Our substations are inspected on foot: people read gauges, look for hot joints and listen for trouble, day and night, in all weather. We want a compact outdoor inspection robot that drives our concrete service roads by itself, stops at stored points, and sends back a close daylight picture and a thermal picture. Staff and visitors share the roads, so it must notice them, stop by itself, and have an emergency stop and speech link.

We will run about 100 new robots a year and pay for their repairs. Yard technicians must change cameras, fuses and tyres with hand tools. It is a middle-priced machine: cost matters, but a robot out of service costs us more.

Our docks are already built. Each has two sprung contacts, 50 mm apart and 216 mm above the ground, on an arm that reaches 100 mm out. They give 5 A.

The maker has a general machine shop with sheet metal, machining, welding, printing and electronics assembly. It buys castings, forgings, extrusions, mouldings, formed plastics, rubber and gears from ordinary suppliers.

| Need | Target or limit |
|---|---|
| Length, width | 900, 600 mm at most |
| Height, cameras in any position | 1,050 mm at most |
| Mass | 80 kg at most |
| Ground clearance | 60 mm at least |
| Speed | 1 m/s at least |
| Slope, driving and standing without power | 15° |
| Stop from full speed on the level | within 1 m |
| Running time | 5 h |
| Lens height, looking level | 700 mm at least |
| View | all round; 25° below to 80° above level |
| Turn to the opposite side | within 4 s |
| Return to a stored viewing angle | within 0.5° |
| Weather | IP55 |
| Change of camera, fuse or tyre in the yard | 30 min |

## Design

**What the road and the slope ask**

I budget 60 kg, but the pieces add up to nearer 69 kg, so I size on 69.

- Slope: 69 × 9.81 × sin 15° = 175 N, or 175/4 × 0.14 m = 6 N m at each wheel.
- Turning on the spot: about 54% of the 677 N rests on the front wheels, 183 N on each. With a grip of 0.8, one that skids outright takes 0.8 × 183 × 0.14 = 20.5 N m. This sizes the drive.
- Energy: at an average of 160 W, 5 h takes 800 Wh.
- Lifting: by four handles; if two slacken, each of the others carries about half the weight, 338 N.

**Layout, and what loses**

| Choice | Taken | Alternative | Why it loses |
|---|---|---|---|
| Steering | four fixed driven wheels that skid | steered front wheels | Turned 30°, a 280 × 76 tyre reaches 140 sin 30° + 38 cos 30° = 103 mm sideways from its middle. The body would lose 55 mm a side, where the drives sit |
| Wheel drive | right-angle reducer, motor upright | straight drive | Each side has 149 mm inside its stiffener. Motor, brake and encoder take 122, which leaves 27 for a 40:1 reducer |
| Head drive | worm | toothed belt | A belt lets the cameras drop when power is cut, unless a brake is added |
| Body | welded sheet tub | casting | 100 a year doesn't repay patterns and machining fixtures |
| Camera housing | sawn extrusion | milled from solid | A solid block of 104 × 126 × 164 weighs 5.8 kg. A year's extrusion is only 33 m |

The tub is 584 × 320 × 248 mm, with its floor 80 mm up. The 8.6 kg battery stands low in its middle, between the front and rear drives. A 212 mm pedestal lifts the tilt axis to 810 mm. I estimate the mass centre at 300 mm high and 147 mm behind the front axle: atan(147/300) = 26° before it tips forward.

**Wheels that scrub**

The motor gives 0.64 N m × 40 × 0.9 = 23 N m at the wheel, against 20.5. Nose down on the slope, a front wheel carries 259 N and can take 29 N m: within the peak of 45, but how long the motor bears it has to be worked out. At 3,000/40 = 75 rpm, a 280 mm tyre runs at 1.1 m/s.

Scrubbing's side loads must stay off the reducer. Each 20 mm axle therefore has two 6004 bearings, 36 mm apart, in its own housing. The housing reaches into the dished rim, so the wheel's mid-plane is only 10 mm outside the outer bearing's middle. A side force of 0.8 × 183 = 146 N at a front tyre gives 20.5 N m, or about 570 N at each bearing. With the wheel's own load, the outer one takes about 800 N. An 8 mm plate lines up both drives of a side.

A spring brake of 0.4 N m holds 0.4 × 40/0.14 = 114 N at each tyre. The front pair alone gives 229 N, against 175 on the slope.

**Stopping before people**

A safety scanner watches the lane 120 mm above the ground, and a radar watches above it. Rubber safety edges cover both ends and the scanner's guard. An emergency stop button sits on the front wall, and a talk button and an intercom loudspeaker on the pedestal's front. At 1 m/s² the robot needs 1.1²/2 = 0.6 m, and about 0.7 with reaction time, so the stop field is 1 m at full speed. Drive power then drops out and the brakes fall in.

Going downhill, the drives return up to 175 × 1.1 = 193 W. A braking chopper takes 30²/3.3 = 273 W when the battery can't, but only for a short descent; on a long one its thermostat stops the robot. It sheds about 60 W for long, so it needs a larger resistor, or such descents a limit of 60/175 = 0.34 m/s.

**A head that turns without end**

The head turns on two taper bearings round a fixed hollow post. A slip ring carries power, data and Ethernet. Both axes use the same kind of drive: a stepper, a single-start worm and a 50-tooth bronze wheel. Its 4.1° lead angle is below the friction angle of about 5.7° (at 0.1), so it holds without power.

| Axis | Need | Drive gives |
|---|---|---|
| Pan, 60°/s | 9 kg, taken as 20 mm off centre, on 15°: 0.5 N m, plus seal drag | 0.33 × 50 × 0.42 = 7 N m |
| Tilt, 30°/s | 5.1 kg, taken as 20 mm off the axis, and 0.5 kg of ice at the window, 104 mm out: 1.5 N m, plus seal drag | 0.38 × 50 × 0.42 = 8 N m |

Mesh play of 0.06 mm at a radius of 25 mm is 0.14°. Dowels set the worm's centre distance, and shims under the pan's wheel centre its throat on the worm.

**Loads past the plastic**

The yellow shell carries neither head nor handles. Four pillars pass through it to the pedestal. Handle screws pass it in steel sleeves and enter lugs on the deck. I rate a handle at 1.5 times the 338 N, which leaves a margin for jerks: 510 N, or 255 N a screw. The pull acts at the bow, 108 mm from the lug's heel, and the M5 deck screw holds at 24 mm. It therefore takes 255 × 108/24 = 1,150 N, under a fifth of the 6,400 N at which it yields. The handle's own screw is pried over its sleeve's edge with about 2,100 N, a third of what makes an M5 of A2-70 yield. The lugs are 14 mm thick and bear 105 MPa beside the deck screw, where 240 makes them yield; at 10 mm it would be 198.

The bows leave 45 mm for fingers and 112 mm between their legs. A 96 mm handle would leave 26.5 and 68, too little for a gloved hand. A label under each bow asks for four people, one at each handle, since half the robot is too heavy for one person.

**Pieces and processes**

| Family | Material | Process | What it asks of the shape |
|---|---|---|---|
| Tub, walls, pedestal, bumpers | 5052-H32 | laser, bend, weld, coat | constant thickness, clinch nuts |
| Hood | 5052-H32 | laser, bend, roll | one constant section |
| Shell | ASA | vacuum forming, routing | draft, round creases, no undercuts |
| Rim | 5052-H32 | spinning | one revolved section |
| Wheel face, head floor, cheeks, caps | 6061-T6 | milling | few set-ups |
| Axles, worms | 42CrMo4 | turning, grinding | seats along one axis |
| Post, tilt shaft | 303 stainless | turning | 12 mm bore for leads |
| Camera housings | 6063-T6 | extrusion, milling | guides and screw bosses in the section |
| Tub and hood gaskets | closed-cell foam | laser cutting | flat shapes, with hard spacers at the tub's screws |

Motors, reducers, worm wheels, bearings, tyres, battery, computer, sensors and cameras are bought.

**Leads, water and charging**

The head's leads rise inside the pedestal, pass the post and slip ring, and reach each camera through the tilt shaft. Gaskets close tub, drum and camera housings, and membrane vents let them breathe. The pedestal only sheds rain and drains over the shell. The dock contacts sit on the rear hatch, 216 mm up and 85 mm inside the bumper's end, within the dock arm's reach.

**Assembly and yard repairs**

The tub is welded and coated first. Axles, drives and power units follow, then deck, shell and pedestal, battery and wheels, and last the head. Head leads are plugged through the pedestal's open back.

Each camera slides out of its housing's rear on a sled. The three blade fuses pull out through the rear hatch. Six bolts free a wheel's face and its rim, from which the tyre is then pushed off.

**Check against the brief**

| Target | Verdict |
|---|---|
| Length, width | met: 804, 502 mm of 900, 600 |
| Height | met: 943 mm of 1,050 at worst, at the wiper's tip as the head tilts up |
| Mass | met by estimate: about 69 kg of 80, over my own 60 kg budget |
| Clearance | met: 72 mm against 60, under the belly screws, before the tyres settle |
| Speed | met: 1.1 m/s against 1 |
| Slope | met by calculation: driving takes 6 of 23 N m, standing 175 of 229 N; wet grip to be tested. Long descents on a full battery stay open until resistor or speed is changed, then to be tested |
| Stop | 0.7 m calculated; to be tested |
| Running time | not shown, even with a new battery: 1,024/160 = 6.4 h to empty; it heads home at 20%, after 6.4 × 0.8 = 5.1 h. At 25% it would turn back after 4.8 h, but 20% leaves less for the way to the dock, and a battery that has lost over 2% of its capacity falls short of 5 h. The 160 W is an estimate, to be summed from each unit's duty, and ageing calls for a larger battery. To be tested, also with an aged battery |
| Lens height | met: 810 mm against 700 |
| View | met: endless pan, 30° below to 90° above, against 25° and 80° |
| Opposite side | 3 s plus ramps; to be tested |
| Stored angle | 0.14° of mesh play; whole head to be tested |
| IP55 | to be tested; talk button, loudspeaker and safety edges must be ordered with a rating, which they lack |
| Dock | met: 50 mm apart, 216 mm up, 85 mm in of the arm's 100; at 5 A, the 32 Ah used take at least 6.4 h |
| Yard repairs | access provided; times to be tested |
| People, stop, speech | devices fitted, to be tested; the one stop button, 288 mm up in front, is out of reach from behind, so the tail needs another |
| Driving by itself to stored points | scanner and satellite receiver fitted; to be tested |
| Heat and cold | open: the LiFePO4 battery mustn't be charged below 0 °C and needs a heater; the tub's summer heat has to be worked out |
| Cost | not costed; parts, work and repairs have to be priced before release |

Trade-offs I accept:

- Axles are rigid; only the tyres give on rough ground.
- The head has no output encoder or slip clutch, and homes again after every safety stop.
- The robot creeps onto and off slopes, because the ramp enters the scanner's field. It reverses at only 0.15 m/s.
- Wheel motors and drivers are workshop repairs with the deck off. Changing the battery needs trestles.
- The weak 0.4 N m brake is a special order. A stronger one could lift the rear wheels in a downhill stop.

Before release, handles and fixings must pass a proof load of 765 N each, 1.5 times their rating, with no lasting bend in lug or deck.

design.py (build123d, millimetres) builds the pieces and their assembly, and ends with product, the parts list, where each made piece names the folder of its shop programs. Its other words: bodies: what moves as one, the first standing still; joins: how the copies of a body hold; joints: a tree, each at 0 in the pose drawn; couples: gears, screws, belts and cables; rolls: how it runs on the floor; cables: drawn only; order: each copy with the way it comes from, and how far; show: about six seconds of the product at work; along: threaded on before the wire is fixed; bends: pressed aside as the other moves; yearly: how many are made in a year; spec: the ratings, loads, sizes and flows of such a product; drives: what moves each axis; tools: tool points with their payload; unit: two parts of one bought reducer or screw. Part 1 of 5:

FILE: design.py
"""Substation inspection robot: four driven wheels that steer by skidding, and a pan-tilt head with a zoom and a thermal camera.

It looks along -y; its own left is +x.
"""
import math
from functools import cache

from build123d import *


# Standard fasteners
PITCH = {3: 0.5, 4: 0.7, 5: 0.8, 6: 1, 8: 1.25, 12: 1.75}
THREAD_DEPTH = {3: 6, 4: 8, 5: 11, 8: 18}  # of blind holes
CLEAR = {3: 3.4, 4: 4.5, 5: 5.5, 6: 6.6, 8: 9}
CAP_HEAD = {3: (5.5, 2.5), 4: (7, 3), 5: (8.5, 4), 6: (10, 5), 8: (13, 6)}  # ISO 4762: across, key
BUTTON_HEAD = {3: (5.7, 2), 4: (7.6, 2.5), 5: (9.5, 3), 6: (10.5, 4), 8: (14, 5)}  # ISO 7380: across, key
COUNTERBORE = {3: (6.5, 3.5), 4: (8, 4.5), 5: (10, 5.5), 6: (11, 6.5)}  # across, deep
CLINCH = {3: (4.2, 6.3, 1.5), 4: (5.4, 7.9, 2), 5: (6.4, 8.7, 2), 6: (8.7, 11, 4)}  # shank, body, height
BLIND = {4: (11.2, 6.2), 5: (11.2, 6.2), 6: (14.3, 7.4)}  # closed clinch nuts: height and thread behind the sheet
BONDED, BONDED_T = {3: 7.5, 4: 8, 5: 9, 6: 11}, 1  # bonded sealing washers
BEARING = {"6004": (20, 42, 12), "6804": (20, 32, 7), "698": (8, 19, 6), "32004": (20, 42, 15)}
TIGHT, CUP_TIGHT, DOWEL_TIGHT, GRINDING = 0.01, 0.04, 0.02, 0.16  # interference of ground k5 and m5 seats, of cups in aluminium and of dowels; stock for grinding
DOWEL_PLAY, DOWEL_DEPTH = 0.02, 6  # of a dowel in the piece that comes off, and how deep it is pressed in
INSERT_NUT = {3: (5.5, 2.4, 4), 5: (8, 4.7, 6.2)}  # ISO 10511: across flats, hexagon, height
O_GROOVE = (2.6, 1.5)  # width and depth for a cord of 2
GASKET, SQUEEZED, GASKET_W = 4, 2.5, 7  # closed-cell EPDM of the tub, free and on its spacers
HEAD_FOAM, HEAD_SQUEEZED = 3, 2  # that of the head

# Tub
TUB_T = 3
TUB_HALF, TUB_END, TUB_SIDE, TUB_FACE = 160, 292, 258, 127  # half width, half length, half lengths of a side and of an end's flat
TUB_FLOOR, TUB_TOP, TUB_FLANGE = 80, 328, 26
FLOOR_Z = TUB_FLOOR + TUB_T
FACET = 31.8  # the bevelled corners, along x and y
SONAR_Z, SONAR_THREAD = 250, 18
GLAND_X, GLAND_Z = 66, 138
HATCH_W, HATCH_H, HATCH_T, HATCH_Z = 240, 105, 4, 216
HATCH_OPENING = (196, 68)
HATCH_SCREWS = [(x, HATCH_Z + 45) for x in (-110, 0, 110)] + [(x, HATCH_Z - 45) for x in (-110, 110)]
STOP_X, STOP_Z, BUTTON_HOLE = 92, 288, 22.3
ISOLATOR_X, ISOLATOR_Z, ISOLATOR_SCREWS = 58, 296, 62  # on the tail
VENT_X, VENT_Z, RELEASE_X = -85, 285, -28  # the vent, and the key switch that frees the brakes
DOCK_W, DOCK_H, DOCK_T, DOCK_POLES, DOCK_SCREWS = 124, 44, 12, 50, 104  # charging contacts
CONTACT_D, CONTACT_L, CONTACT_RELIEF, CONTACT_RING, DOCK_RING = 12, 18, (9.8, -11, -7.5), 16, 30  # M12 x 1.5 stem, O-rings
BELLY, BELLY_OPENING = (304, 242, 3), (264, 200)  # the battery comes out underneath
BELLY_SCREWS = [(x, s * 113) for s in (1, -1) for x in (-90, 0, 90)] + [(s * 144, y) for s in (1, -1) for y in (-55, 55)]
DECK_T, DECK_Z = 4, TUB_TOP + SQUEEZED
DECK_TOP = DECK_Z + DECK_T
DECK_SCREW_IN = 16
DECK_SCREW_X, DECK_SCREWS_Y = TUB_HALF - DECK_SCREW_IN, (-245, 20)  # besides those through the handle lugs
LAND_SCREWS = [(0, s * (TUB_END - DECK_SCREW_IN)) for s in (-1, 1)]
DECK_SLOT, DECK_SLOTS_Y = (88, 22), (-150, 20)  # cable ways
STIFFENER_L, STIFFENER_H, STIFFENER_T = 430, 104, 8

# Bumpers
BUMPER_NOSE, BUMPER_R, BUMPER_ANGLE, BUMPER_TOP = 402, 1215, 11.9, 162
REAR_DROP = 22  # the rear bumper sits lower
BUMPER_ROOT, BUMPER_HALF, BUMPER_BACK, BUMPER_KNEE = 118, 242, 334, 192
BUMPER_FLANGE, BUMPER_SCREW_Z, BUMPER_SCREWS_X, RIB_X = 56, 120, (-95, -40, 40, 95), 108
EDGE_DEPTH, EDGE_H, RAIL_H, RAIL_HOLE = 22, 30, 24, 12
RAIL_R = BUMPER_R - EDGE_DEPTH
RAIL_HOLE_ANGLE = math.degrees(math.asin(GLAND_X / RAIL_R))
EDGE_CAP, EDGE_CAP_AT = (32, 16), (BUMPER_HALF - 16, -343)
FRONT_SCANNER_D, FRONT_SCANNER_Y, FRONT_SCANNER_STUDS, FRONT_SCANNER_EAR = 64, -334, 88, 5  # the body under the front bumper
GUARD_W, GUARD_T, GUARD_R, GUARD_NOSE, GUARD_FLOOR, GUARD_LIP, GUARD_TOP = 130, 4, 5, 380, 90, 113, 128  # the channel under it
LOW_EDGE_DEPTH, LOW_EDGE_H = 12, 14  # the safety edge on that channel's lip

# Wheels; z of a corner runs outward from the tub's side
TYRE_D, TYRE_W, TREAD_BLOCKS, TREAD_DEPTH = 280, 76, 56, 4
WHEELBASE, AXLE_Z, WHEEL_MID = 320, TYRE_D / 2, 48
RIM_D, RIM_SEAT, RIM_W, RIM_T, RIM_R = 216, 200, 58, 3, 6
BEAD_SQUEEZE = 1.5  # of each of the tyre's beads
FACE_Z, FACE_T, SPOKES, SPOKE_W, SPOKE_SLOT = WHEEL_MID + RIM_W / 2, 11, 6, 38, 9
WHEEL_PCD, WHEEL_PILOT, PILOT_L = 70, 40, 7
FACE_CHAMFER, FACE_RINGS, FACE_RING, BOLT_SEAT = 2, (48, RIM_D - 12), (3, 1), (12, 4)
FACE_BACK = (WHEEL_PCD + 16, RIM_D - 18, 4)  # recess behind the spokes
HOUSING_PCD, DRIVE_PCD, DRIVE_PILOT, DRIVE_FRAME = 84, 70, 50, 60  # 60 mm servo flange
HOUSING_D, HOUSING_FLANGE, HOUSING_L, HUB_FLANGE = 108, 8, 56, 9
CLIP_GROOVE, HOUSING_RING = (44.5, 1.85), 96  # DIN 472, and an O-ring round all the screws
AXLE_BEARINGS = (-4, 32)
CLIP_Z, HUB_Z = AXLE_BEARINGS[1] + BEARING["6004"][2], FACE_Z - RIM_T
AXLE_END, AXLE_DRIVE_D, AXLE_TAIL = 70, 16, -46
HUB_KEY, HUB_KEY_Z, DRIVE_KEY, DRIVE_KEY_Z = (6, 20), 57, (5, 25), -29  # DIN 6885 A: width, length
REDUCER_Z, BEVEL_Z, MOTOR_Y, WHEEL_RATIO = -TUB_T - STIFFENER_T, -96, 62, 40
MOTOR_L, BRAKE_L, ENCODER_L = 70, 30, 22

# Power and control
BATTERY, BATTERY_Z = (260, 196, 135), TUB_FLOOR - SQUEEZED
BATTERY_KEY, BATTERY_LEAD, BATTERY_GRIP = 24, 4, (22, 100, 26)  # the cut corner, the top edges' lead-in, a hand's hollow in each end
MATE_Y, MATE_NOSE, MATE_PINS, MATE_SCREWS, MATE_H = 28, (22, 46, 16), (6, 24, 12), 70, 24  # the pack's plug; its pins: across, apart, long
DATA_PINS = (1.5, 5, 8)  # its three CAN pins, which meet last
CATCH_X, CATCH_Z, CATCH, CATCH_REACH, CATCH_POCKET = 116, FLOOR_Z + 3, (44, 20, 4), 28, (48, 72)
BOND_X, BOND_Y = 20, 160
BRIDGE_W, BRIDGE_HALF, BRIDGE_T, BRIDGE_WINDOW, PAD_T, PAD_Y = 240, 104, 2, (72, 124), 10, 85
BRIDGE_TOP = BATTERY_Z + BATTERY[2] + 0.7 * PAD_T + BRIDGE_T
SHELL_LID_Y, SHELL_OPENING, LID_MARGIN, LID_T, LID_FRAME_T = 162, (236, 140), 20, 2, 3  # computer and router come out through the shell's back
UNITS = {  # bought boxes: middle, size, spacing of their screws
    "Servo driver": ((66, 0), (100, 150, 34), (80, 130)),
    "Brake chopper": ((-55, -234), (100, 60, 36), (80, 40)),
    "Contactor": ((65, 228), (56, 52, 58), (40, 36)),
    "Safety relay": ((55, -234), (100, 60, 45), (80, 40)),
    "Computer": ((-37, SHELL_LID_Y), (150, 110, 42), (130, 122)),
    "Radio router": ((79, SHELL_LID_Y), (66, 100, 26), (46, 112)),
    "Inertial unit": ((-90, -65), (36, 44, 20), (22, 56)),
}
FLOOR_UNITS, DECK_UNITS, UNIT_FOOT = ("Brake chopper", "Contactor", "Safety relay"), ("Computer", "Radio router", "Inertial unit"), 3
HOLDER, HOLDER_X, HOLDER_Y, HOLDER_SCREWS = (60, 60, 26), -66, 214, 46  # the fuse holder looks out through the rear hatch
HOLDER_BRACKET_W, HOLDER_BRACKET_T, HOLDER_FLANGE, HOLDER_WINDOW = 68, 2, 16, (40, 72)
MAXI, ATO = ((29.2, 8.9, 21.6), (8, 0.8, 12.7), 16.3), ((19.1, 5.1, 12.3), (5.2, 0.65, 6.5), 9.3)  # ISO 8820-3 types E and C: body, blade, blades apart
FUSES = {"Drive fuse": (MAXI, -18), "Feed fuse": (ATO, 2), "Charge fuse": (ATO, 19)}  # type, and height over the holder's middle
BOARD_T = 1.6
BASE_BOARD, BASE_BOARD_SCREWS, STANDOFF_L = (120, 120), (110, 110), 12
BASE_BOARD_Z = DECK_Z + STANDOFF_L
BASE_PORTS = {"sonar 1": (24, -52), "sonar 2": (-24, -52), "safety": (0, -52), "lamp 1": (42, -52), "lamp 2": (-42, -52),
              "sonar 3": (31, 52), "feed": (15, 51), "charge": (-2, 51), "drives": (-18.5, 52), "sonar 4": (-31, 52), "battery": (-42, 52),
              "head": (0, 0), "button": (0, -14), "computer": (44, 36), "radio": (48, 20), "inertial": (-48, 0)}
FEED_PITCH, CHARGE_PITCH = 5.7, 5.5  # a Mega-Fit socket for the feed and a Mini-Fit Jr. for the charge, so that their leads can't be swapped
POWER_PEGS, POWER_PEG_D = {"feed": (3, 6.17), "charge": (2.3, 4.7)}, 3  # their pegs lie so far from the middle

# Shell
SHELL_FOOT, SHELL_LIP, SHELL_LEDGE, SHELL_TOP = 312, 324, 376, 410
SHELL_RIM = [(0, -323), (142, -323), (200, -270), (200, 300), (142, 353), (0, 353)]
SHELL_BROW, SHELL_CHEEK, SHELL_TEMPLE = (128, -272), (153, -249), (170, -205)  # corners of the ledge
SHELL_TOP_HALF, SHELL_RISER = 150, (-220, -201)
SHELL_TAIL = (110, 275)
SHELL_WALL, SHELL_R, SHELL_DRAFT = 3, 6, 3
DECK_GAP, BOARD_OPENING, COAMING_H = 4, 132, 20  # the base board comes out through the pedestal
HANDLES_Y, HANDLE_Z, HANDLE_PITCH, HANDLE_FOOT, HANDLE_GAP, HANDLE_BAR = (-145, 173), 350, 140, 6, 43.5, 10  # room for a gloved hand
HANDLE_SLEEVE, HANDLE_HOLE, HANDLE_LIFT = 12, 16, 1.5  # a steel sleeve in a grommet, which stands proud of the shell on both sides
LIFT_LABEL = (90, 30, 0.3)
LUG_T, LUG_H, LUG_HEEL, LUG_DOWEL_X = 14, 12, 120, 162
LUG_SCREWS = [(s * DECK_SCREW_X, y + dy) for s in (1, -1) for y in HANDLES_Y for dy in (-HANDLE_PITCH / 2, HANDLE_PITCH / 2)]
DECK_SCREWS = [(s * DECK_SCREW_X, y) for s in (1, -1) for y in DECK_SCREWS_Y]
DECK_NUTS = sorted(LUG_SCREWS + DECK_SCREWS, reverse=True)
LUG_DOWELS = [(math.copysign(LUG_DOWEL_X, x), y) for x, y in LUG_SCREWS]
BACKING, BACKING_T = [(110, -190), (134, -190), (145, -160), (145, -20), (110, -20)], 4
PORTS_X, ROUND_PORT_X, PORT_Z, PORT_SCREWS = (-102, 38), 90, 393, 46
LAMP_X, LAMP_Y, LAMP_Z, LAMP_NOSE, LAMP_SCREWS = 129, -168, 458, -244, 24
ANTENNA_X, ANTENNA_Y, ANTENNA_H = 134, -94, 255
WHIP_X, WHIP_Y, WHIP_H, WHIP_BASE = -133, -35, 208, (19, 7)

# Pedestal, about the pan axis
PAN_Y = -65
PEDESTAL_HALF, PEDESTAL_END, PEDESTAL_SIDE, PEDESTAL_ANGLE = 96, 129, 85, 30
PEDESTAL_T, PEDESTAL_H = 2, 212
PEDESTAL_FACE = PEDESTAL_HALF - (PEDESTAL_END - PEDESTAL_SIDE) * math.tan(math.radians(PEDESTAL_ANGLE))
COVER_SCREW_IN, COVER_SCREWS_Z = 18, (22, 106, 190)
FOOT_T, FRAME_T, FOOT_BOLTS, DRAIN_GAP, BACK_GAP = 6, 6, (120, 180), 1, 7.5
PILLAR_D, PILLAR_NECK, PILLAR_FOAM, FOOT_Z = 24, 16, 5, 3.3
BOARD_LID, BOARD_LID_SCREWS, BOARD_LID_SPACER, ENTRY_D = (140, 170), (90, 156), 8, 50  # shuts the shell under the pedestal
ENTRY = {"head": ((-2.4, 0), 4.5), "network": ((8, 0), 4.5), "button": (BASE_PORTS["button"], 3), "speaker": ((-15, 10), 4),
         "scanner": ((-5, 12), 4.5), "satellite": ((4, 12), 3), "radar": ((12, -12), 4)}  # place and size of each lead through it
SHELF_W, SHELF_T, SHELF_Z, SHELF_LEG, SCANNER_OUT, SCANNER_SCREWS = 76, 3, 130, 44, 42, 32  # the scanner's, on the back cover
SHELF_SCREWS, COUPLER_Z = [(x, SHELF_Z - 26) for x in (-24, 24)], SHELF_Z - 62
RADAR_Z, BUTTON_Z, SPEAKER_Z, SPEAKER_SCREWS, GRILLE_X = 176, 123, 56, (100, 72), 29
TOP_PLATE, TOP_PLATE_R = (200, 264, 8), 44
TOP_SCREWS = [(x, y) for x in (-82, 82) for y in (-48, 0, 48)] + [(x, -102) for x in (-75, 75)]
PUCK_AT = (-62, 90)
JUNCTION, JUNCTION_WALL, JUNCTION_STRIP, JUNCTION_SCREWS, JUNCTION_LID_SCREWS = (64, 50, 60), 2.5, (36, 14, 12), 78, (54, 34)  # the box under the top plate in which the head's leads are plugged
HEAD_Z = SHELL_TOP + PEDESTAL_H + TOP_PLATE[2]
PILLARS = [(s * FOOT_BOLTS[0] / 2, y) for y in (PAN_Y - FOOT_BOLTS[1] / 2, PAN_Y + FOOT_BOLTS[1] / 2) for s in (1, -1)]

# Pan axis; heights from the top plate
BASE_D, BASE_H, BASE_FLANGE_D, BASE_FLANGE_T, BASE_PCD, BASE_SCREWS = 108, 65, 140, 8, 124, 8
BASE_PILOT, BASE_RING, POST_Z, POST_PILOT, POST_PCD, SHAFT_D, SHAFT_BORE = 32, 56, 12, 24, 44, 20, 12  # the bore passes a four-way JST PH plug
HUB_KEYWAY, SMALL_KEYWAY, KEY_DEPTH = SHAFT_D / 2 + 2.8, SHAFT_D / 2 + 1.8, {4: 2.5, 5: 3, 6: 3.5}  # DIN 6885
PAN_BEARINGS, PAN_HUB_D, PAN_HUB_PCD, PAN_PASSAGE, POST_FLANGE, POST_TIP = (26, 55), 70, 56, 37, 6, 17
PAN_HUB_TOP = PAN_BEARINGS[1] + BEARING["32004"][2]
PAN_SHIM_D, PAN_SHIM = 28, 0.5  # DIN 988 pack under the worm wheel, chosen at assembly to centre the throat on the worm
NECK_Z, HEAD_FLOOR_T = 67, 12
GEAR_Z = NECK_Z + HEAD_FLOOR_T
POST_TOP, ARM_Z, RING_PCD, RING_CORE, RING_GRIP = 125, 132, 35, 8, 10  # slip ring
UPPER_SEAL, SKIRT_SPACER, DRUM_VENT_AT = (25, 40, 7), 6, (-59, 30)
HOOD_SCREW_X, HOOD_SCREW_Z = 17, 94
BRACKET_W, BRACKET_T, BRACKET_SCREW_Y, BRACKET_PLAY = 52, 3, -39, 0.3

# Worm drive of both head axes; z along the wheel's axis from the face that carries it, x along the worm
MODULE, TEETH, WORM_D, BACKLASH = 1, 50, 14, 0.06
LEAD_ANGLE = math.degrees(math.asin(MODULE / WORM_D))
WORM_LEAD = math.pi * MODULE / math.cos(math.radians(LEAD_ANGLE))
WHEEL_D = TEETH * WORM_LEAD / math.pi
WORM_Y, WORM_Z, WORM_HALF = (WHEEL_D + WORM_D) / 2, 23, 11
WHEEL_FROM, WHEEL_TO, WHEEL_FACE, WHEEL_KEY = 4, 28, 10, (4, 16)
WHEEL_OUTSIDE, WHEEL_HUB_D, WHEEL_SET_Z = WHEEL_D + 3 * MODULE, 30, 11
FAR_BEARING_X, NEAR_BEARING_X, FLANGE_X, STEPPER_X, WORM_SHIM, RETAINER = -25, 19, 33, 41.5, 0.5, 0.02
WORM_NECK, WORM_BEVEL, WORM_JOURNAL, LUG_HALF, FAR_PASSAGE = 11, 1.5, BEARING["698"][0] + TIGHT, 12, 15
STEPPER, STEPPER_L, STEPPER_SCREWS, STEPPER_PILOT, STEPPER_PILOT_L, PILOT_SEAT = 42, 39, 31, 22, 2, 3  # NEMA 17
STUB_D, STUB_FLAT = 4.98, 2  # the flatted ends of worm and stepper shaft
COUPLING_D, COUPLING_L, COUPLING_HUB, COUPLING_TENON = 12, 14.2, 5.2, (3, 1.5)  # Oldham coupling, size 12
BLOCK_FOOT, BLOCK_HEEL, BLOCK_EAR_X, BLOCK_EAR_Y = 8, -41, 49, -11
BLOCK_SCREWS = [(BLOCK_HEEL + 6, WORM_Y - 6), (BLOCK_HEEL + 6, WORM_Y + 6), (BLOCK_EAR_X - 6, 3)]
BLOCK_DOWELS = [(BLOCK_HEEL + 6, WORM_Y), (BLOCK_EAR_X - 6, -5.5)]
FLAG_R, FLAG_HOLE, FORK_SCREWS = 20.5, 3 - DOWEL_TIGHT, [(-33, -5), (-33, 5)]

# Tilt axis
TILT_Z = 180
DRUM_D, DRUM_HALF, HOOD_T, HOOD_FLARE, HOOD_FLAT = 150, 84, 3, 35, 4
CHEEK_T, CHEEK_BOSS, CHEEK_SEAT = 12, 6, (10, 6.5)
CHEEK_POCKET = (STEPPER + 2, 68, 9)  # takes the tail of the pan's stepper and its plug
CHEEK_X = DRUM_HALF - CHEEK_T
HOOD_HALF = CHEEK_X + CHEEK_BOSS - HEAD_SQUEEZED
SERVICE_OPENING, SERVICE_COVER, SERVICE_T = (52, -19, 35), (71, -27, 43), 2  # in the drum's back: half width, and angles up from the level
SERVICE_SCREWS = [(x, angle) for x in (-64, 64) for angle in (-14, 30)]
TILT_RANGE = (-30, 90)
STOP_R, STOP_PIN, STOP_HOLE, STOP_GROOVE = 45, (5, 10), 6, (6, 4)
NECK_HALF = ((DRUM_D / 2 + HOOD_T) * math.cos(math.radians(HOOD_FLARE)) - HOOD_FLAT * math.sin(math.radians(HOOD_FLARE)) - HOOD_T)
FLOOR_SCREWS_Y = (-42, 0, 42)
FLOOR_DOWELS_Y = (-21, 21)
TIE_W, TIE_T, TIE_Z, TIE_SCREWS_Y = 40, 10, 55, (-11, 11)
HEAD_BOARD, HEAD_BOARD_X, HEAD_BOARD_SCREWS, SPACER_L = (92, 76), -22, (64, 28), 5
HEAD_PORTS = {"slip ring": (22, 32), "tilt motor": (-18, 32), "pan home": (-36, 32), "tilt home": (39, 0),
              "pan motor": (34, -32), "thermal pod": (14, -32), "zoom pod": (-26, -32)}
TILT_HUB_D, TILT_HUB_T, POD_PILOT, POD_PILOT_L, POD_PCD = 124, 13, 30, 2, 50
TILT_SEAL, SET_BORE = 28, (6.5, 38)  # a 20 x 28 x 4 lip seal, and the way to the hub's set screw
TILT_KEY, TILT_END, CABLE_SLOT, CABLE_SLOT_X = (4, 12), 5.5, 44, -20  # each end of the shaft reaches so far into its pod
DOG_POINT, DIMPLE = (3.5, 2.5), (3.6, 2)  # ISO 4028 M5, and its seat in the shaft

# Pods; x outward from the hub, y up, z along the line of sight
POD_X = DRUM_HALF + 1 + TILT_HUB_T
TILT_HALF = POD_X + TILT_END
POD_W, POD_H, POD_L, POD_WALL, POD_PAD = 104, 126, 164, 3, 7
POD_CORNERS = [((0, POD_H / 2), 8), ((55, POD_H / 2), 60), ((93, 53), 16), ((POD_W, 34), 24)]  # corner, radius
POD_SCREWS = [(x, s * y) for x, y in ((8, 55), (85, 46)) for s in (1, -1)]
POD_BORE = [(POD_PILOT, POD_PILOT_L + 0.2), (23.2, 4.8), (SHAFT_D + 0.4, TILT_END), (14, POD_PAD)]  # hub's seat, gland of an O-ring 20 x 2, the shaft's way, the lip it stops on
POD_GASKET, POD_SQUEEZED, POD_THREAD, CAP_RIM, CAP_CHAMFER = 2, 1.6, 12, 5, 2
CAP_Z = POD_L / 2 + POD_SQUEEZED
FRONT_CAP_T, CAP_POCKET, REAR_CAP_T, REAR_POCKET = 27, 19, 8, 4
ZOOM_X, THERMAL_X, WINDOW_D, WINDOW_T = 34, 52, 46, 2
PANE_D, PANE_Z, WINDOW_SEAT = 52, CAP_POCKET + POD_SQUEEZED, (54, WINDOW_T + 2 * POD_SQUEEZED)
WINDOW_PLATE, WINDOW_PLATE_T, WINDOW_SCREWS, WINDOW_THREAD = 56, 2, (45, 45), 4.8
LAMP_TRACK = [(21, 45), (66, 45), (90, 21), (90, -21), (66, -45), (21, -45)]
LEDS = [(x, s * 45) for s in (1, -1) for x in (21, 36, 51, 66)] + [(90, y) for y in (-21, -7, 7, 21)]
LED_D, LAMP_RECESS, LAMP_RECESS_W, LAMP_BOARD_W = 11.5, 1.5, 20, 15
LAMP_BOARD_SCREWS, LAMP_THREAD, LAMP_PORT = [(78, 33), (78, -33)], 4.2, (90, 0)
WIPER_X, WIPER_L, WIPER_W, WIPER_SWEEP, WIPER_ARM, WIPER_NECK, WIPER_HUB = 70, 56, 4, 130, 3.5, 9, (12, 6)
WIPER_SHAFT, WIPER_GLAND, WIPER_SCREWS, WIPER_THREAD = 4.5, (7, 2), 28, 4.8  # the gland takes an O-ring 4.5 x 1.5
BLADE_T, BLADE_FREE, BLADE_PRESS = 0.8, 7, 0.3
SLED_Y, SLED_T, CAMERA_Z, CAMERA_SCREWS = -30, 2, 45, (30, 50)
SLED_FOOT_X, SLED_FOOT_L, SLED_PLAY = 30, 30, 0.4
HEATER, DRYER, DRYER_AT, POD_VENT_AT = (40, 33, 0.3), (50, 30, 12), (POD_W / 2, 30), (POD_W / 2, 0)

UP, DOWN, FORE, AFT, LEFT, RIGHT = (0, 0, 1), (0, 0, -1), (0, -1, 0), (0, 1, 0), (1, 0, 0), (-1, 0, 0)
ON_BASE = (Align.CENTER, Align.CENTER, Align.MIN)


# Patterns and features

def ring(d, count, z=0, start=0):
    """Points on a pitch circle."""
    turns = [math.radians(start + 360 * k / count) for k in range(count)]
    return [(d / 2 * math.cos(a), d / 2 * math.sin(a), z) for a in turns]


def grid(spacing, z=0, at=(0, 0)):
    """The four corners of a hole pattern."""
    return [(at[0] + i * spacing[0] / 2, at[1] + j * spacing[1] / 2, z) for i in (-1, 1) for j in (-1, 1)]


def level(points, z):
    return [(p[0], p[1], z) for p in points]


def facing(points, way):
    """A place at each point, with its z along way."""
    return [Plane(p, z_dir=way).location for p in points]


def screwed(points, way):
    """Places for screws that go in along way."""
    return facing(points, -Vector(way))


def rod(points, way, d, length, mode=Mode.ADD):
    with Locations(*facing(points, way)):
        Cylinder(d / 2, length, align=ON_BASE, mode=mode)


def drill(points, way, d, depth):
    rod(points, way, d, depth, Mode.SUBTRACT)


def tap(points, way, d, depth=None):
    """A blind thread at its major diameter, and the core hole that goes on past it."""
    depth = depth or THREAD_DEPTH[d]
    drill(points, way, d, depth)
    drill(points, way, round(d - PITCH[d], 1), depth + 2 * PITCH[d])


def dowel_hole(points, way, d, depth, fit=-DOWEL_TIGHT):
    """A blind reamed hole, and the drilled one that goes on past it."""
    drill(points, way, d + fit, depth)
    drill(points, way, d - 0.2, depth + 1)


def pointed_hole(points, way, d, depth):
    """A blind hole that is reamed down to a twist drill's point."""
    drill(points, way, d, depth)
    with Locations(*facing([Vector(p) + Vector(way) * depth for p in points], way)):
        Cone(d / 2, 0, 0.3 * d, align=ON_BASE, mode=Mode.SUBTRACT)


def counterbore(points, way, d, depth):
    drill(points, way, CLEAR[d], depth)
    drill(points, way, *COUNTERBORE[d])


def block(x, y, z, mode=Mode.ADD):
    """A box between two values on each axis."""
    with Locations((min(x), min(y), min(z))):
        Box(*(abs(b - a) for a, b in (x, y, z)), align=(Align.MIN,) * 3, mode=mode)


def half_section(outside, inside=(), edge=0.5):
    """The sketch of a turned piece from its steps (diameter, from, to), with lead-in chamfers on its outer corners."""
    out = [Vector(d / 2, z) for d, *ends in outside for z in ends]
    back = [Vector(d / 2, z) for d, *ends in inside or [(0, outside[0][1], outside[-1][2])] for z in ends]
    path, points = out + back[::-1], []
    for before, p, after in zip(path[-1:] + path, path, path[1:] + path[:1]):
        a, b = p - before, after - p
        cut = min(edge, 0.4 * a.length, 0.4 * b.length)
        broken = p.X > 0 and a.cross(b).Z > 0 and cut > 0.15
        points += [p - a.normalized() * cut, p + b.normalized() * cut] if broken else [p]
    with BuildSketch(Plane.XZ) as section:
        Polygon(*points, align=None)
    return section.sketch


def turn(outside, inside=(), edge=0.5):
    revolve(half_section(outside, inside, edge), Axis.Z)


def outline(corners, plane=Plane.XY):
    """A polygon from (point, corner radius)."""
    with BuildSketch(plane) as sketch:
        Polygon(*(p for p, _ in corners), align=None)
        for p, radius in corners:
            if radius:
                fillet(sketch.vertices().sort_by_distance(Vector(p))[0], radius)
    return sketch.sketch


def folded(line, t, plane, r=None):
    """The section of a bent sheet: one face follows line, the metal lies to its left, bends have the inside radius r."""
    r, line = r or t, [Vector(p) for p in line]
    ways = [(b - a).normalized() for a, b in zip(line, line[1:])]
    near, far = [], []
    for p, a, b in zip(line, ways[:1] + ways, ways + ways[-1:]):
        bend, mitre = a.cross(b).Z, (a + b).rotate(Axis.Z, 90) / (1 + a.dot(b))
        radii = (0, 0) if abs(bend) < 1e-6 else (r + t, r) if bend > 0 else (r, r + t)
        near.append((p, radii[0]))
        far.append((p + mitre * t, radii[1]))
    return outline(near + far[::-1], plane)


def ring_groove(inner, outer, depth, z=0):
    with BuildSketch(Plane.XY.offset(z)) as section:
        Circle(outer / 2)
        Circle(inner / 2, mode=Mode.SUBTRACT)
    extrude(section.sketch, depth, mode=Mode.SUBTRACT)


def o_ring_groove(bore, points, way):
    """For an O-ring of that bore and a cord of 2, in a face."""
    width, depth = O_GROOVE
    with BuildSketch(*facing(points, way)) as section:
        Circle(bore / 2 + width)
        Circle(bore / 2, mode=Mode.SUBTRACT)
    extrude(section.sketch, depth, dir=way, mode=Mode.SUBTRACT)


def key_seat(size, z, shaft_d=SHAFT_D):
    """A DIN 6885 keyway, P9, in a shaft along z, on its +x side."""
    depth = KEY_DEPTH[size[0]]
    with BuildSketch(Plane.YZ.offset(shaft_d / 2 - depth)) as seat:
        with Locations((0, z)):
            SlotOverall(size[1], size[0] - 0.02, rotation=90)
    extrude(seat.sketch, depth + 1, mode=Mode.SUBTRACT)


def keyway(width, to, z):
    """A DIN 6885 keyway through a hub, on its +x side."""
    block((0, to), (-width / 2, width / 2), z, Mode.SUBTRACT)


# Tub, deck and bumpers

CORNER_SIGNS = {"front left": (1, -1), "rear left": (1, 1), "front right": (-1, -1), "rear right": (-1, 1)}
CORNERS = [Plane((i * TUB_HALF, j * WHEELBASE / 2, AXLE_Z), x_dir=(0, i, 0), z_dir=(i, 0, 0)).location for i, j in CORNER_SIGNS.values()]
SONARS = [Plane((s * (TUB_FACE + FACET / 2), FACET / 2 - TUB_END, SONAR_Z), z_dir=(s, -1, 0)) for s in (1, -1)]


def on_end(points, out=0):
    """Points (x, z) on the outside of an end wall, or so far before it."""
    return [(x, -TUB_END - out, z) for x, z in points]


def either_side(x, z):
    return [(x, z), (-x, z)]


def unit_holes(name, z, side=1):
    (x, y), _, spacing = UNITS[name]
    return grid(spacing, z, (side * x, y))


def tub_outline(inset=0, r=6):
    half, end, face = TUB_HALF - inset, TUB_END - inset, TUB_FACE - inset * math.tan(math.pi / 8)
    quarter = [(half, end - half + face), (face, end)]
    half_way = quarter + [(-x, y) for x, y in quarter[::-1]]
    return outline([(p, r) for p in half_way + [(-x, -y) for x, y in half_way]])


def battery_plan(length, width, r):
    """With one corner cut, so that the pack passes the floor only the right way round."""
    x, y = length / 2, width / 2
    return outline([(p, r) for p in ((x, y - BATTERY_KEY), (x - BATTERY_KEY, y), (-x, y), (-x, -y), (x, -y))])


def make_tub():
    """Floor, sides and top flanges in one; the end walls are TIG welded to it all round, and the top corners ground flush for the deck's gasket."""
    lip, relief = TUB_HALF - TUB_FLANGE, TUB_HALF - 2 * TUB_T - 2
    with BuildPart() as tub:
        line = [(-lip, TUB_TOP), (-TUB_HALF, TUB_TOP), (-TUB_HALF, TUB_FLOOR), (TUB_HALF, TUB_FLOOR), (TUB_HALF, TUB_TOP), (lip, TUB_TOP)]
        extrude(folded(line, TUB_T, Plane.XZ), TUB_SIDE, both=True)
        with BuildSketch(Plane.XY.offset(TUB_FLOOR)):
            add(tub_outline())
            Rectangle(2 * relief, 2 * TUB_END, mode=Mode.INTERSECT)
        extrude(amount=TUB_T)
        for corner in CORNERS:
            side = Plane(corner)
            for points, d in (([(0, 0, 0)], DRIVE_PILOT + 0.6), (ring(HOUSING_PCD, 4), CLEAR[6]), (ring(DRIVE_PCD, 4, start=45), CLEAR[5])):
                drill([side.from_local_coords(p) for p in points], -side.z_dir, d, TUB_T)
        extrude(Pos(0, 0, TUB_FLOOR) * battery_plan(*BELLY_OPENING, 8), TUB_T, dir=UP, mode=Mode.SUBTRACT)
        drill(level(DECK_NUTS, TUB_TOP), DOWN, CLINCH[5][0], TUB_T)
        drill(level(BELLY_SCREWS, TUB_FLOOR), UP, CLINCH[5][0], TUB_T)
        drill([(BOND_X, BOND_Y, TUB_FLOOR)], UP, CLEAR[5], TUB_T)
        drill([p for name in FLOOR_UNITS for p in unit_holes(name, TUB_FLOOR)], UP, CLEAR[4], TUB_T)
    return tub.part


def end_wall(drop):
    """What both end walls share: bevelled corners with their sonar holes, the hatch's opening and the bumper's holes."""
    tip = (TUB_FACE + FACET, FACET - TUB_END)
    line = [(-tip[0], tip[1]), (-TUB_FACE, -TUB_END), (TUB_FACE, -TUB_END), tip]
    extrude(folded(line, TUB_T, Plane.XY.offset(FLOOR_Z)), TUB_TOP - FLOOR_Z, dir=UP)
    for facet in SONARS:
        drill([facet.origin], -facet.z_dir, SONAR_THREAD + 0.5, TUB_T)
    drill(on_end((x, BUMPER_SCREW_Z - drop) for x in BUMPER_SCREWS_X), AFT, CLINCH[6][0], TUB_T)
    drill(on_end([(-GLAND_X, GLAND_Z - drop)]), AFT, 12.4, TUB_T)
    with BuildSketch(Plane.XZ.offset(TUB_END)) as opening:
        with Locations((0, HATCH_Z)):
            RectangleRounded(*HATCH_OPENING, 8)
    extrude(opening.sketch, -TUB_T, mode=Mode.SUBTRACT)
    drill(on_end(HATCH_SCREWS), AFT, CLINCH[4][0], TUB_T)


def make_front_wall():
    with BuildPart() as wall:
        end_wall(0)
        drill(on_end([(STOP_X, STOP_Z)]), AFT, BUTTON_HOLE, TUB_T)
        drill(on_end([(GLAND_X, GLAND_Z)]), AFT, 12.4, TUB_T)
    return wall.part


TAIL_SCREWS = [(ISOLATOR_X + s * ISOLATOR_SCREWS / 2, ISOLATOR_Z) for s in (1, -1)]
HATCH_HOLES = [(x, z - HATCH_Z, 0) for x, z in HATCH_SCREWS]
DOCK_POLES_AT, DOCK_SCREWS_AT = either_side(DOCK_POLES / 2, 0), either_side(DOCK_SCREWS / 2, 0)


def make_rear_wall():
    """Carries the isolator, the brakes' key switch and the vent"""
    with BuildPart() as wall:
        end_wall(REAR_DROP)
        drill(on_end([(ISOLATOR_X, ISOLATOR_Z)]), AFT, 41, TUB_T)
        drill(on_end(TAIL_SCREWS), AFT, CLINCH[4][0], TUB_T)
        drill(on_end([(RELEASE_X, ISOLATOR_Z)]), AFT, BUTTON_HOLE, TUB_T)
        drill(on_end([(VENT_X, VENT_Z)]), AFT, 12.4, TUB_T)
    return wall.part


def make_gasket_land():
    """Welded flush inside an end wall's top edge, it carries the tub's flange on round the end"""
    with BuildPart() as land:
        with BuildSketch():
            add(tub_outline(TUB_T, TUB_T))
            add(tub_outline(TUB_FLANGE), mode=Mode.SUBTRACT)
            with Locations((0, -TUB_SIDE)):
                Rectangle(2 * TUB_HALF, TUB_END, align=(Align.CENTER, Align.MAX), mode=Mode.INTERSECT)
        extrude(amount=TUB_T)
        drill(level(LAND_SCREWS[:1], 0), UP, CLINCH[5][0], TUB_T)
    return land.part


def hatch_plate():
    with BuildSketch() as plate:
        RectangleRounded(HATCH_W, HATCH_H, 6)
    extrude(plate.sketch, HATCH_T)
    drill(HATCH_HOLES, UP, CLEAR[4], HATCH_T)


def make_hatch():
    """The safety relay lies behind it."""
    with BuildPart() as hatch:
        hatch_plate()
    return hatch.part


def make_rear_hatch():
    """Carries the charging contacts; fuses and contactor lie behind it"""
    with BuildPart() as hatch:
        hatch_plate()
        drill(level(DOCK_POLES_AT, 0), UP, 26, HATCH_T)
        drill(level(DOCK_SCREWS_AT, 0), UP, CLINCH[4][0], HATCH_T)
    return hatch.part


def frame_gasket(opening):
    """Lies round an opening, inside the screws."""
    with BuildPart() as gasket:
        with BuildSketch():
            RectangleRounded(*(side + 2 * GASKET_W for side in opening), 8 + GASKET_W)
            RectangleRounded(*opening, 8, mode=Mode.SUBTRACT)
        extrude(amount=GASKET)
    return gasket.part


def make_hatch_gasket():
    return frame_gasket(HATCH_OPENING)


def make_belly_gasket():
    return frame_gasket(BELLY_OPENING)


def make_belly_plate():
    """The battery stands on it"""
    *size, t = BELLY
    with BuildPart() as plate:
        with BuildSketch():
            RectangleRounded(*size, 16)
        extrude(amount=t)
        drill(level(BELLY_SCREWS, 0), UP, CLEAR[5], t)
    return plate.part


def make_stiffener():
    """Lines up the two drives of a side: each bore takes a housing from outside and a reducer from inside."""
    with BuildPart() as plate:
        with BuildSketch():
            RectangleRounded(STIFFENER_L, STIFFENER_H, 12)
            with GridLocations(108, 0, 2, 1):
                RectangleRounded(94, 68, 14, mode=Mode.SUBTRACT)
        extrude(amount=STIFFENER_T)
        for middle in (-WHEELBASE / 2, WHEELBASE / 2):
            for points, d in (([(0, 0, 0)], DRIVE_PILOT), (ring(HOUSING_PCD, 4), 6), (ring(DRIVE_PCD, 4, start=45), CLEAR[5])):
                drill([(middle + x, y, 0) for x, y, _ in points], UP, d, STIFFENER_T)
        chamfer(plate.edges().filter_by(GeomType.CIRCLE).filter_by(lambda e: abs(e.radius - DRIVE_PILOT / 2) < 0.01), 0.5)
    return plate.part


def make_deck():
    """Shuts the tub and reaches out to the shell"""
    plan = deck_outline()
    with BuildPart() as deck:
        with BuildSketch():
            add(plan)
            with Locations(*((0, y) for y in DECK_SLOTS_Y)):
                SlotOverall(*DECK_SLOT, mode=Mode.SUBTRACT)
        extrude(amount=DECK_T)
        drill(level(DECK_NUTS + LAND_SCREWS, 0), UP, CLEAR[5], DECK_T)
        drill(level(LUG_DOWELS, 0), UP, 3 - DOWEL_TIGHT, DECK_T)
        drill(level(PILLARS, 0), UP, CLEAR[8], DECK_T)
        drill([p for name in DECK_UNITS for p in unit_holes(name, 0)], UP, CLINCH[4][0], DECK_T)
        drill(grid(BASE_BOARD_SCREWS, 0, (0, PAN_Y)), UP, 4.2, DECK_T)
    return deck.part


def make_deck_gasket():
    with BuildPart() as gasket:
        with BuildSketch():
            add(tub_outline())
            add(tub_outline(TUB_FLANGE - 2), mode=Mode.SUBTRACT)
        extrude(amount=GASKET)
        drill(level(DECK_NUTS + LAND_SCREWS, 0), UP, 9.5, GASKET)
    return gasket.part


def make_pillar():
    """Takes the pedestal's load down to the deck; its neck passes the shell, so no plastic is in the bolted joint."""
    shoulder, top = SHELL_TOP - SHELL_WALL - DECK_TOP, SHELL_TOP + FOOT_Z - DECK_TOP
    with BuildPart() as pillar:
        turn([(PILLAR_D, 0, shoulder), (PILLAR_NECK, shoulder, top)])
        tap([(0, 0, 0)], UP, 8)
        tap([(0, 0, top)], DOWN, 8)
    return pillar.part


MATE_HOLES = [(0, MATE_Y + s * MATE_SCREWS / 2) for s in (1, -1)]


def make_battery_bridge():
    """Welded over the floor's opening, which it stiffens; presses the battery down with two foam pads and carries its plug and the servo drivers."""
    leg = BRIDGE_HALF
    with BuildPart() as bridge:
        extrude(folded([(leg, FLOOR_Z), (leg, BRIDGE_TOP), (-leg, BRIDGE_TOP), (-leg, FLOOR_Z)], BRIDGE_T, Plane.YZ), BRIDGE_W / 2, both=True)
        with BuildSketch(Plane.XZ.shift_origin((0, 0, FLOOR_Z))):
            RectangleRounded(BRIDGE_WINDOW[0], 2 * BRIDGE_WINDOW[1], 10)
        extrude(amount=leg, both=True, mode=Mode.SUBTRACT)
        with BuildSketch(Plane((0, MATE_Y, BRIDGE_TOP))):
            RectangleRounded(MATE_NOSE[0] + 2, MATE_NOSE[1] + 2, 2)
        extrude(amount=-BRIDGE_T, mode=Mode.SUBTRACT)
        drill(level(MATE_HOLES, BRIDGE_TOP), DOWN, CLINCH[4][0], BRIDGE_T)
        drill([p for side in (1, -1) for p in unit_holes("Servo driver", BRIDGE_TOP, side)], DOWN, CLEAR[4], BRIDGE_T)
    return bridge.part


HOLDER_HOLES = either_side(HOLDER_SCREWS / 2, 0)


def make_fuse_bracket():
    """A channel, welded upright on the floor, that holds the fuses up to the rear hatch; z = 0 is the holder's back and y is up"""
    half, foot, top, t = HOLDER_BRACKET_W / 2, FLOOR_Z - HATCH_Z, HOLDER[1] / 2, HOLDER_BRACKET_T
    with BuildPart() as bracket:
        extrude(folded([(half, -HOLDER_FLANGE), (half, 0), (-half, 0), (-half, -HOLDER_FLANGE)], t, Plane.XZ.offset(-top)), top - foot, dir=FORE)
        with BuildSketch():
            with Locations((0, (foot - top) / 2)):
                RectangleRounded(*HOLDER_WINDOW, 10)
        extrude(amount=-t, mode=Mode.SUBTRACT)
        drill(level(HOLDER_HOLES, 0), DOWN, CLINCH[4][0], t)
    return bracket.part


def make_battery_pad():
    with BuildPart() as pad:
        with BuildSketch():
            RectangleRounded(BRIDGE_W - 10, 24, 3)
        extrude(amount=PAD_T)
    return pad.part


def make_battery_catch():
    """A turn button in the pack's underside. Turned out and screwed tight it reaches over the floor, on which the pack hangs while the belly plate is off"""
    length, width, t = CATCH
    with BuildPart() as catch:
        with BuildSketch():
            with Locations((CATCH_REACH - length / 2, 0)):
                SlotOverall(length, width)
        extrude(amount=t)
        drill([(0, 0, 0)], UP, CLEAR[5], t)
    return catch.part


EDGE_CAP_SCREWS = either_side(*EDGE_CAP_AT)


def make_bumper_plate():
    back = -TUB_END - 2 * TUB_T
    with BuildPart() as plate:
        extrude(folded([(-TUB_END, BUMPER_TOP - BUMPER_FLANGE), (-TUB_END, BUMPER_TOP), (back - 4, BUMPER_TOP)], TUB_T, Plane.YZ), BUMPER_ROOT, both=True)
        with BuildSketch(Plane.XY.offset(BUMPER_TOP)):
            half = [((BUMPER_HALF, -BUMPER_NOSE), 0), ((BUMPER_HALF, -BUMPER_BACK), 6), ((BUMPER_KNEE, -BUMPER_BACK), 20), ((BUMPER_ROOT, back - 2), 0)]
            add(outline(half + [((-x, y), r) for (x, y), r in half[::-1]]))
            with Locations((0, BUMPER_R - BUMPER_NOSE)):
                Circle(RAIL_R, mode=Mode.INTERSECT)
        extrude(amount=-TUB_T)
        drill(on_end((x, BUMPER_SCREW_Z) for x in BUMPER_SCREWS_X), FORE, CLEAR[6] + 0.4, TUB_T)
        drill(on_end(either_side(GLAND_X, GLAND_Z)), FORE, 20, TUB_T)
        drill(level(EDGE_CAP_SCREWS, BUMPER_TOP), DOWN, CLEAR[4], TUB_T)
    return plate.part


def make_bumper_rail():
    """Rolled strip under the plate's front edge, on which the safety edge is bonded; built about the middle of its arc."""
    half_angle = math.degrees(math.asin(BUMPER_HALF / RAIL_R))
    with BuildPart() as rail:
        with BuildSketch(Plane.XZ.rotated((0, 0, -90 - half_angle))):
            with Locations((RAIL_R - TUB_T / 2, RAIL_H / 2)):
                Rectangle(TUB_T, RAIL_H)
        revolve(axis=Axis.Z, revolution_arc=2 * half_angle)
        out = Vector(FORE).rotate(Axis.Z, -RAIL_HOLE_ANGLE)
        drill([out * (RAIL_R + 1) + (0, 0, RAIL_H / 2)], -out, RAIL_HOLE, TUB_T + 2)
    return rail.part


def make_bumper_rib():
    """Gusset between the bumper's flange and plate"""
    with BuildPart() as rib:
        extrude(outline([((0, -5), 0), ((0, -48), 0), ((8, -48), 3), ((72, -8), 3), ((72, 0), 0), ((5, 0), 0)]), TUB_T, dir=UP)
    return rib.part

GUARD_SCREWS = [(x, BUMPER_SCREW_Z) for x in BUMPER_SCREWS_X[1:3]]


def make_scanner_guard():
    """Reaches under and before the front scanner, below its beam, and leads a knock past it into the tub's wall"""
    back = -TUB_END - TUB_T
    with BuildPart() as guard:
        line = [(-GUARD_NOSE, GUARD_LIP), (-GUARD_NOSE, GUARD_FLOOR), (back, GUARD_FLOOR), (back, GUARD_TOP)]
        extrude(folded(line, GUARD_T, Plane.YZ, GUARD_R), GUARD_W / 2, both=True)
        drill(on_end(GUARD_SCREWS, TUB_T), FORE, CLEAR[6] + 0.4, GUARD_T)
    return guard.part


def make_contact_block():
    with BuildPart() as insulator:
        with BuildSketch():
            RectangleRounded(DOCK_W, DOCK_H, 8)
        extrude(amount=DOCK_T)
        drill(level(DOCK_POLES_AT, 0), UP, CONTACT_D + 0.5, DOCK_T)
        o_ring_groove(CONTACT_RING, level(DOCK_POLES_AT, DOCK_T), DOWN)
        o_ring_groove(DOCK_RING, level(DOCK_POLES_AT, 0), UP)
        counterbore(level(DOCK_SCREWS_AT, DOCK_T), DOWN, 4, DOCK_T)
    return insulator.part


def make_charging_contact():
    """A nut holds it in the block; the lead's lug is screwed to its end, metal on metal."""
    _, start, end = CONTACT_RELIEF
    with BuildPart() as contact:
        turn([(CONTACT_D, -CONTACT_L, start), CONTACT_RELIEF, (CONTACT_D, end, 0), (28, 0, 6)])
        tap([(0, 0, -CONTACT_L)], UP, 5)
    return contact.part


# Wheels

def make_axle_housing():
    _, bore, _ = BEARING["6004"]
    with BuildPart() as housing:
        turn([(DRIVE_PILOT - 0.03, -7, 0), (HOUSING_D, 0, HOUSING_FLANGE), (52, HOUSING_FLANGE, HOUSING_L)],
             [(36, -7, AXLE_BEARINGS[0]), (bore, AXLE_BEARINGS[0], HOUSING_L)])
        drill([(0, 0, CLIP_Z)], UP, *CLIP_GROOVE)
        drill(ring(HOUSING_PCD, 4), UP, CLEAR[6], HOUSING_FLANGE)
        drill(ring(DRIVE_PCD, 4, start=45), UP, CLEAR[5], HOUSING_FLANGE)
        o_ring_groove(HOUSING_RING, [(0, 0, 0)], UP)
    return housing.part


AXLE_SEATS = [(SHAFT_D + TIGHT, AXLE_BEARINGS[0], CLIP_Z), (SHAFT_D - 0.03, CLIP_Z, AXLE_END)]


def axle_blank(seats):
    with BuildPart() as blank:
        turn([(AXLE_DRIVE_D - 0.03, AXLE_TAIL, -8), (26, -8, AXLE_BEARINGS[0]), *seats])
    return blank.part


def make_axle():
    blank = axle_blank(AXLE_SEATS)
    with BuildPart() as axle:
        add(blank)
        key_seat(HUB_KEY, HUB_KEY_Z)
        key_seat(DRIVE_KEY, DRIVE_KEY_Z, AXLE_DRIVE_D)
        tap([(0, 0, AXLE_END)], DOWN, 8)
    return axle.part


def sleeve(outer, inner, length):
    with BuildPart() as piece:
        turn([(outer, 0, length)], [(inner, 0, length)], 0.3)
    return piece.part


def make_outer_spacer():
    return sleeve(41.8, 37, AXLE_BEARINGS[1] - AXLE_BEARINGS[0] - BEARING["6004"][2])


def make_inner_spacer():
    return sleeve(25, SHAFT_D + 0.2, AXLE_BEARINGS[1] - AXLE_BEARINGS[0] - BEARING["6004"][2])


def make_wheel_hub():
    """Keyed on the axle; the lip seal runs on its nose."""
    end = HUB_Z + 7
    with BuildPart() as hub:
        turn([(27, CLIP_Z, CLIP_Z + 1.5), (30, CLIP_Z + 1.5, HUB_Z - HUB_FLANGE), (WHEEL_PCD + 14, HUB_Z - HUB_FLANGE, HUB_Z), (WHEEL_PILOT - 0.1, HUB_Z, end)],
             [(SHAFT_D, CLIP_Z, AXLE_END + 1), (28, AXLE_END + 1, end)], 0.4)
        keyway(HUB_KEY[0], HUB_KEYWAY, (CLIP_Z, end))
        drill(ring(WHEEL_PCD, SPOKES, HUB_Z), DOWN, 6, HUB_FLANGE)
    return hub.part


def make_rim():
    """A spun dish: web, tyre seat and inner flange. z runs inward from the web's outside."""
    with BuildPart() as rim:
        line = [(WHEEL_PILOT / 2 + 0.1, 0), (RIM_SEAT / 2, 0), (RIM_SEAT / 2, RIM_W), (RIM_D / 2, RIM_W)]
        revolve(folded(line, RIM_T, Plane.XZ, RIM_R), Axis.Z)
        drill(ring(WHEEL_PCD, SPOKES), UP, CLEAR[6], RIM_T)
    return rim.part


def spoke_windows():
    """The openings between the twin spokes and the slots within them."""
    with BuildSketch() as windows:
        Circle(RIM_D / 2 - 12)
        Circle(WHEEL_PCD / 2 + 11, mode=Mode.SUBTRACT)
        with PolarLocations(RIM_D / 4, SPOKES):
            Rectangle(RIM_D / 2, SPOKE_W, mode=Mode.SUBTRACT)
        fillet(windows.vertices(), 4.2)
        with PolarLocations(73, SPOKES):
            SlotOverall(46, SPOKE_SLOT)
    return windows.sketch


def make_wheel_face():
    """Six twin spokes; its rim is the outer flange that holds the tyre's bead."""
    with BuildPart() as face:
        Cylinder(RIM_D / 2, FACE_T, align=ON_BASE)
        extrude(spoke_windows(), FACE_T, mode=Mode.SUBTRACT)
        chamfer(face.faces().sort_by(Axis.Z)[-1].edges(), FACE_CHAMFER)
        ring_groove(*FACE_BACK)
        for d in FACE_RINGS:
            ring_groove(d - FACE_RING[0], d + FACE_RING[0], -FACE_RING[1], FACE_T)
        drill([(0, 0, 0)], UP, WHEEL_PILOT + 0.1, PILOT_L)
        drill(ring(WHEEL_PCD, SPOKES, FACE_T), DOWN, CLEAR[6], FACE_T)
        drill(ring(WHEEL_PCD, SPOKES, FACE_T), DOWN, *BOLT_SEAT)
    return face.part


# Shell and pedestal

def faceted(facets, inset):
    """The body behind plane facets, each through three points on the left half and mirrored to the right."""
    middle = Vector(0, 0, SHELL_LIP)
    with BuildPart() as body:
        with Locations((0, 0, SHELL_LEDGE - 20)):
            Box(600, 900, 160)
        for facet in facets:
            for side in (1, -1):
                a, b, c = (Vector(side * x, y, z) for x, y, z in facet)
                out = (b - a).cross(c - a).normalized()
                out *= math.copysign(1, out.dot(a - middle))
                if side > 0 or abs(out.X) > 1e-9:
                    split(bisect_by=Plane(a - out * inset, z_dir=out), keep=Keep.BOTTOM)
    return body.part


def shell_facets():
    """Lip, slopes, and the planes of ledge, riser and top."""
    rim = level(SHELL_RIM, SHELL_LIP)
    brow, cheek, temple = level([SHELL_BROW, SHELL_CHEEK, SHELL_TEMPLE], SHELL_LEDGE)
    tail = (*SHELL_TAIL, SHELL_TOP)
    flare = Vector(0, 0, -1) + Vector(math.tan(math.radians(SHELL_DRAFT)), 0, 0)
    lip = [(a, b, tuple(Vector(a) + flare.rotate(Axis.Z, math.degrees(math.atan2(a[0] - b[0], b[1] - a[1]))))) for a, b in zip(rim, rim[1:])]
    slopes = [(rim[0], rim[1], brow), (rim[1], rim[2], brow), (rim[2], cheek, temple), (rim[2], rim[3], (SHELL_TOP_HALF, 0, SHELL_TOP)), (rim[3], rim[4], tail), (rim[4], rim[5], tail)]
    ledge, top = (level([(0, 0), (1, 0), (0, 1)], z) for z in (SHELL_LEDGE, SHELL_TOP))
    riser = [(0, SHELL_RISER[0], SHELL_LEDGE), (1, SHELL_RISER[0], SHELL_LEDGE), (0, SHELL_RISER[1], SHELL_TOP)]
    return lip + slopes, ledge, riser, top


@cache
def shell_core():
    sides, ledge, riser, top = shell_facets()
    return faceted([*sides, ledge], SHELL_R) + faceted([*sides, top, riser], SHELL_R)


def shell_form(depth):
    """The shell as a solid with rounded creases, so far under its outside."""
    return offset(shell_core(), SHELL_R - depth, kind=Kind.ARC, mode=Mode.PRIVATE)


def deck_outline(inset=0):
    """It follows the shell's inside, with room for the edge seal."""
    body = faceted(shell_facets()[0], SHELL_WALL + DECK_GAP)
    plan = Pos(0, 0, -DECK_TOP) * section(body, Plane.XY.offset(DECK_TOP))
    plan = offset(plan, -inset, kind=Kind.INTERSECTION) if inset else plan
    return fillet(plan.vertices(), 12 - inset)


SLOPE = Vector(SHELL_TOP - SHELL_LIP, 0, SHELL_RIM[2][0] - SHELL_TOP_HALF).normalized()
HANDLE_X = SHELL_RIM[2][0] - (HANDLE_Z - SHELL_LIP) * SLOPE.Z / SLOPE.X
HANDLES = [Plane((s * HANDLE_X, y, HANDLE_Z), x_dir=AFT, z_dir=(s * SLOPE.X, 0, SLOPE.Z)) for s in (1, -1) for y in HANDLES_Y]
*PORTS, ROUND_PORT = [Plane((x, sum(SHELL_RISER) / 2, PORT_Z), x_dir=LEFT, z_dir=(0, SHELL_LEDGE - SHELL_TOP, SHELL_RISER[1] - SHELL_RISER[0])) for x in (*PORTS_X, ROUND_PORT_X)]
LAMP_FEET = [(s * LAMP_X, LAMP_Y + dy) for s in (1, -1) for dy in (-LAMP_SCREWS / 2, LAMP_SCREWS / 2)]
LID_SCREWS = grid((90, SHELL_OPENING[1] + 26)) + grid((SHELL_OPENING[0] + 26, 90))


def pair_on(plane, spacing, z=0):
    return [plane.from_local_coords((s * spacing / 2, 0, z)) for s in (1, -1)]


def shell_holes():
    """Points, way and diameter."""
    holes = [(level(points, SHELL_TOP), DOWN, d) for points, d in (
        (PILLARS, PILLAR_NECK + 1.5), (either_side(ANTENNA_X, ANTENNA_Y) + [(WHIP_X, WHIP_Y)], 12.5), (LAMP_FEET, CLEAR[5]), (either_side(LAMP_X, LAMP_Y), 8),
        ([(x, SHELL_LID_Y + y) for x, y, _ in LID_SCREWS], CLEAR[4]))]
    holes += [(pair_on(handle, HANDLE_PITCH), -handle.z_dir, HANDLE_HOLE) for handle in HANDLES] + [([ROUND_PORT.origin], -ROUND_PORT.z_dir, 12.5)]
    return holes + [hole for port in PORTS for hole in (([port.origin], -port.z_dir, 16), (pair_on(port, PORT_SCREWS), -port.z_dir, CLEAR[3]))]


def board_opening(grow=0):
    with BuildSketch() as opening:
        RectangleRounded(BOARD_OPENING + 2 * grow, BOARD_OPENING + 2 * grow, 8 + grow)
    return opening.sketch


def lid_opening(grow=0):
    with BuildSketch() as opening:
        RectangleRounded(*(side + 2 * grow for side in SHELL_OPENING), 8 + 0.4 * grow)
    return opening.sketch


def make_shell():
    """Vacuum formed in one piece, so its creases are rounded"""
    outside, inside = shell_form(0), shell_form(SHELL_WALL)
    with BuildPart() as shell:
        add(outside)
        add(inside, mode=Mode.SUBTRACT)
        split(bisect_by=Plane.XY.offset(SHELL_FOOT))
        for hole in shell_holes():
            drill(*hole, SHELL_WALL + 1)
        extrude(Pos(0, PAN_Y, SHELL_TOP) * board_opening(), -SHELL_WALL, mode=Mode.SUBTRACT)
        extrude(Pos(0, SHELL_LID_Y, SHELL_TOP) * lid_opening(), -SHELL_WALL, mode=Mode.SUBTRACT)
    return shell.part


def make_shell_lid():
    """Behind the pedestal, over computer and router"""
    with BuildPart() as lid:
        extrude(lid_opening(LID_MARGIN), LID_T)
        drill(LID_SCREWS, UP, CLEAR[4], LID_T)
    return lid.part


def make_lid_frame():
    """Bedded in sealant under the shell's opening, which it stiffens; carries the lid's closed nuts"""
    with BuildPart() as frame:
        extrude(lid_opening(LID_MARGIN), LID_FRAME_T)
        extrude(lid_opening(), LID_FRAME_T, mode=Mode.SUBTRACT)
        drill(LID_SCREWS, UP, CLINCH[4][0], LID_FRAME_T)
    return frame.part


def make_lid_gasket():
    return frame_gasket(SHELL_OPENING)


LUG_WAY = Vector(SLOPE.X, SLOPE.Z)
LUG_SEAT = Vector(HANDLE_X, HANDLE_Z - DECK_TOP) - LUG_WAY * (SHELL_WALL + HANDLE_LIFT)
LUG_THREAD, LUG_HOLE, LUG_DOWEL = [LUG_SEAT + Vector(0, 0, LUG_T / 2)], [(DECK_SCREW_X, 0, LUG_T / 2)], [(LUG_DOWEL_X, 0, LUG_T / 2)]
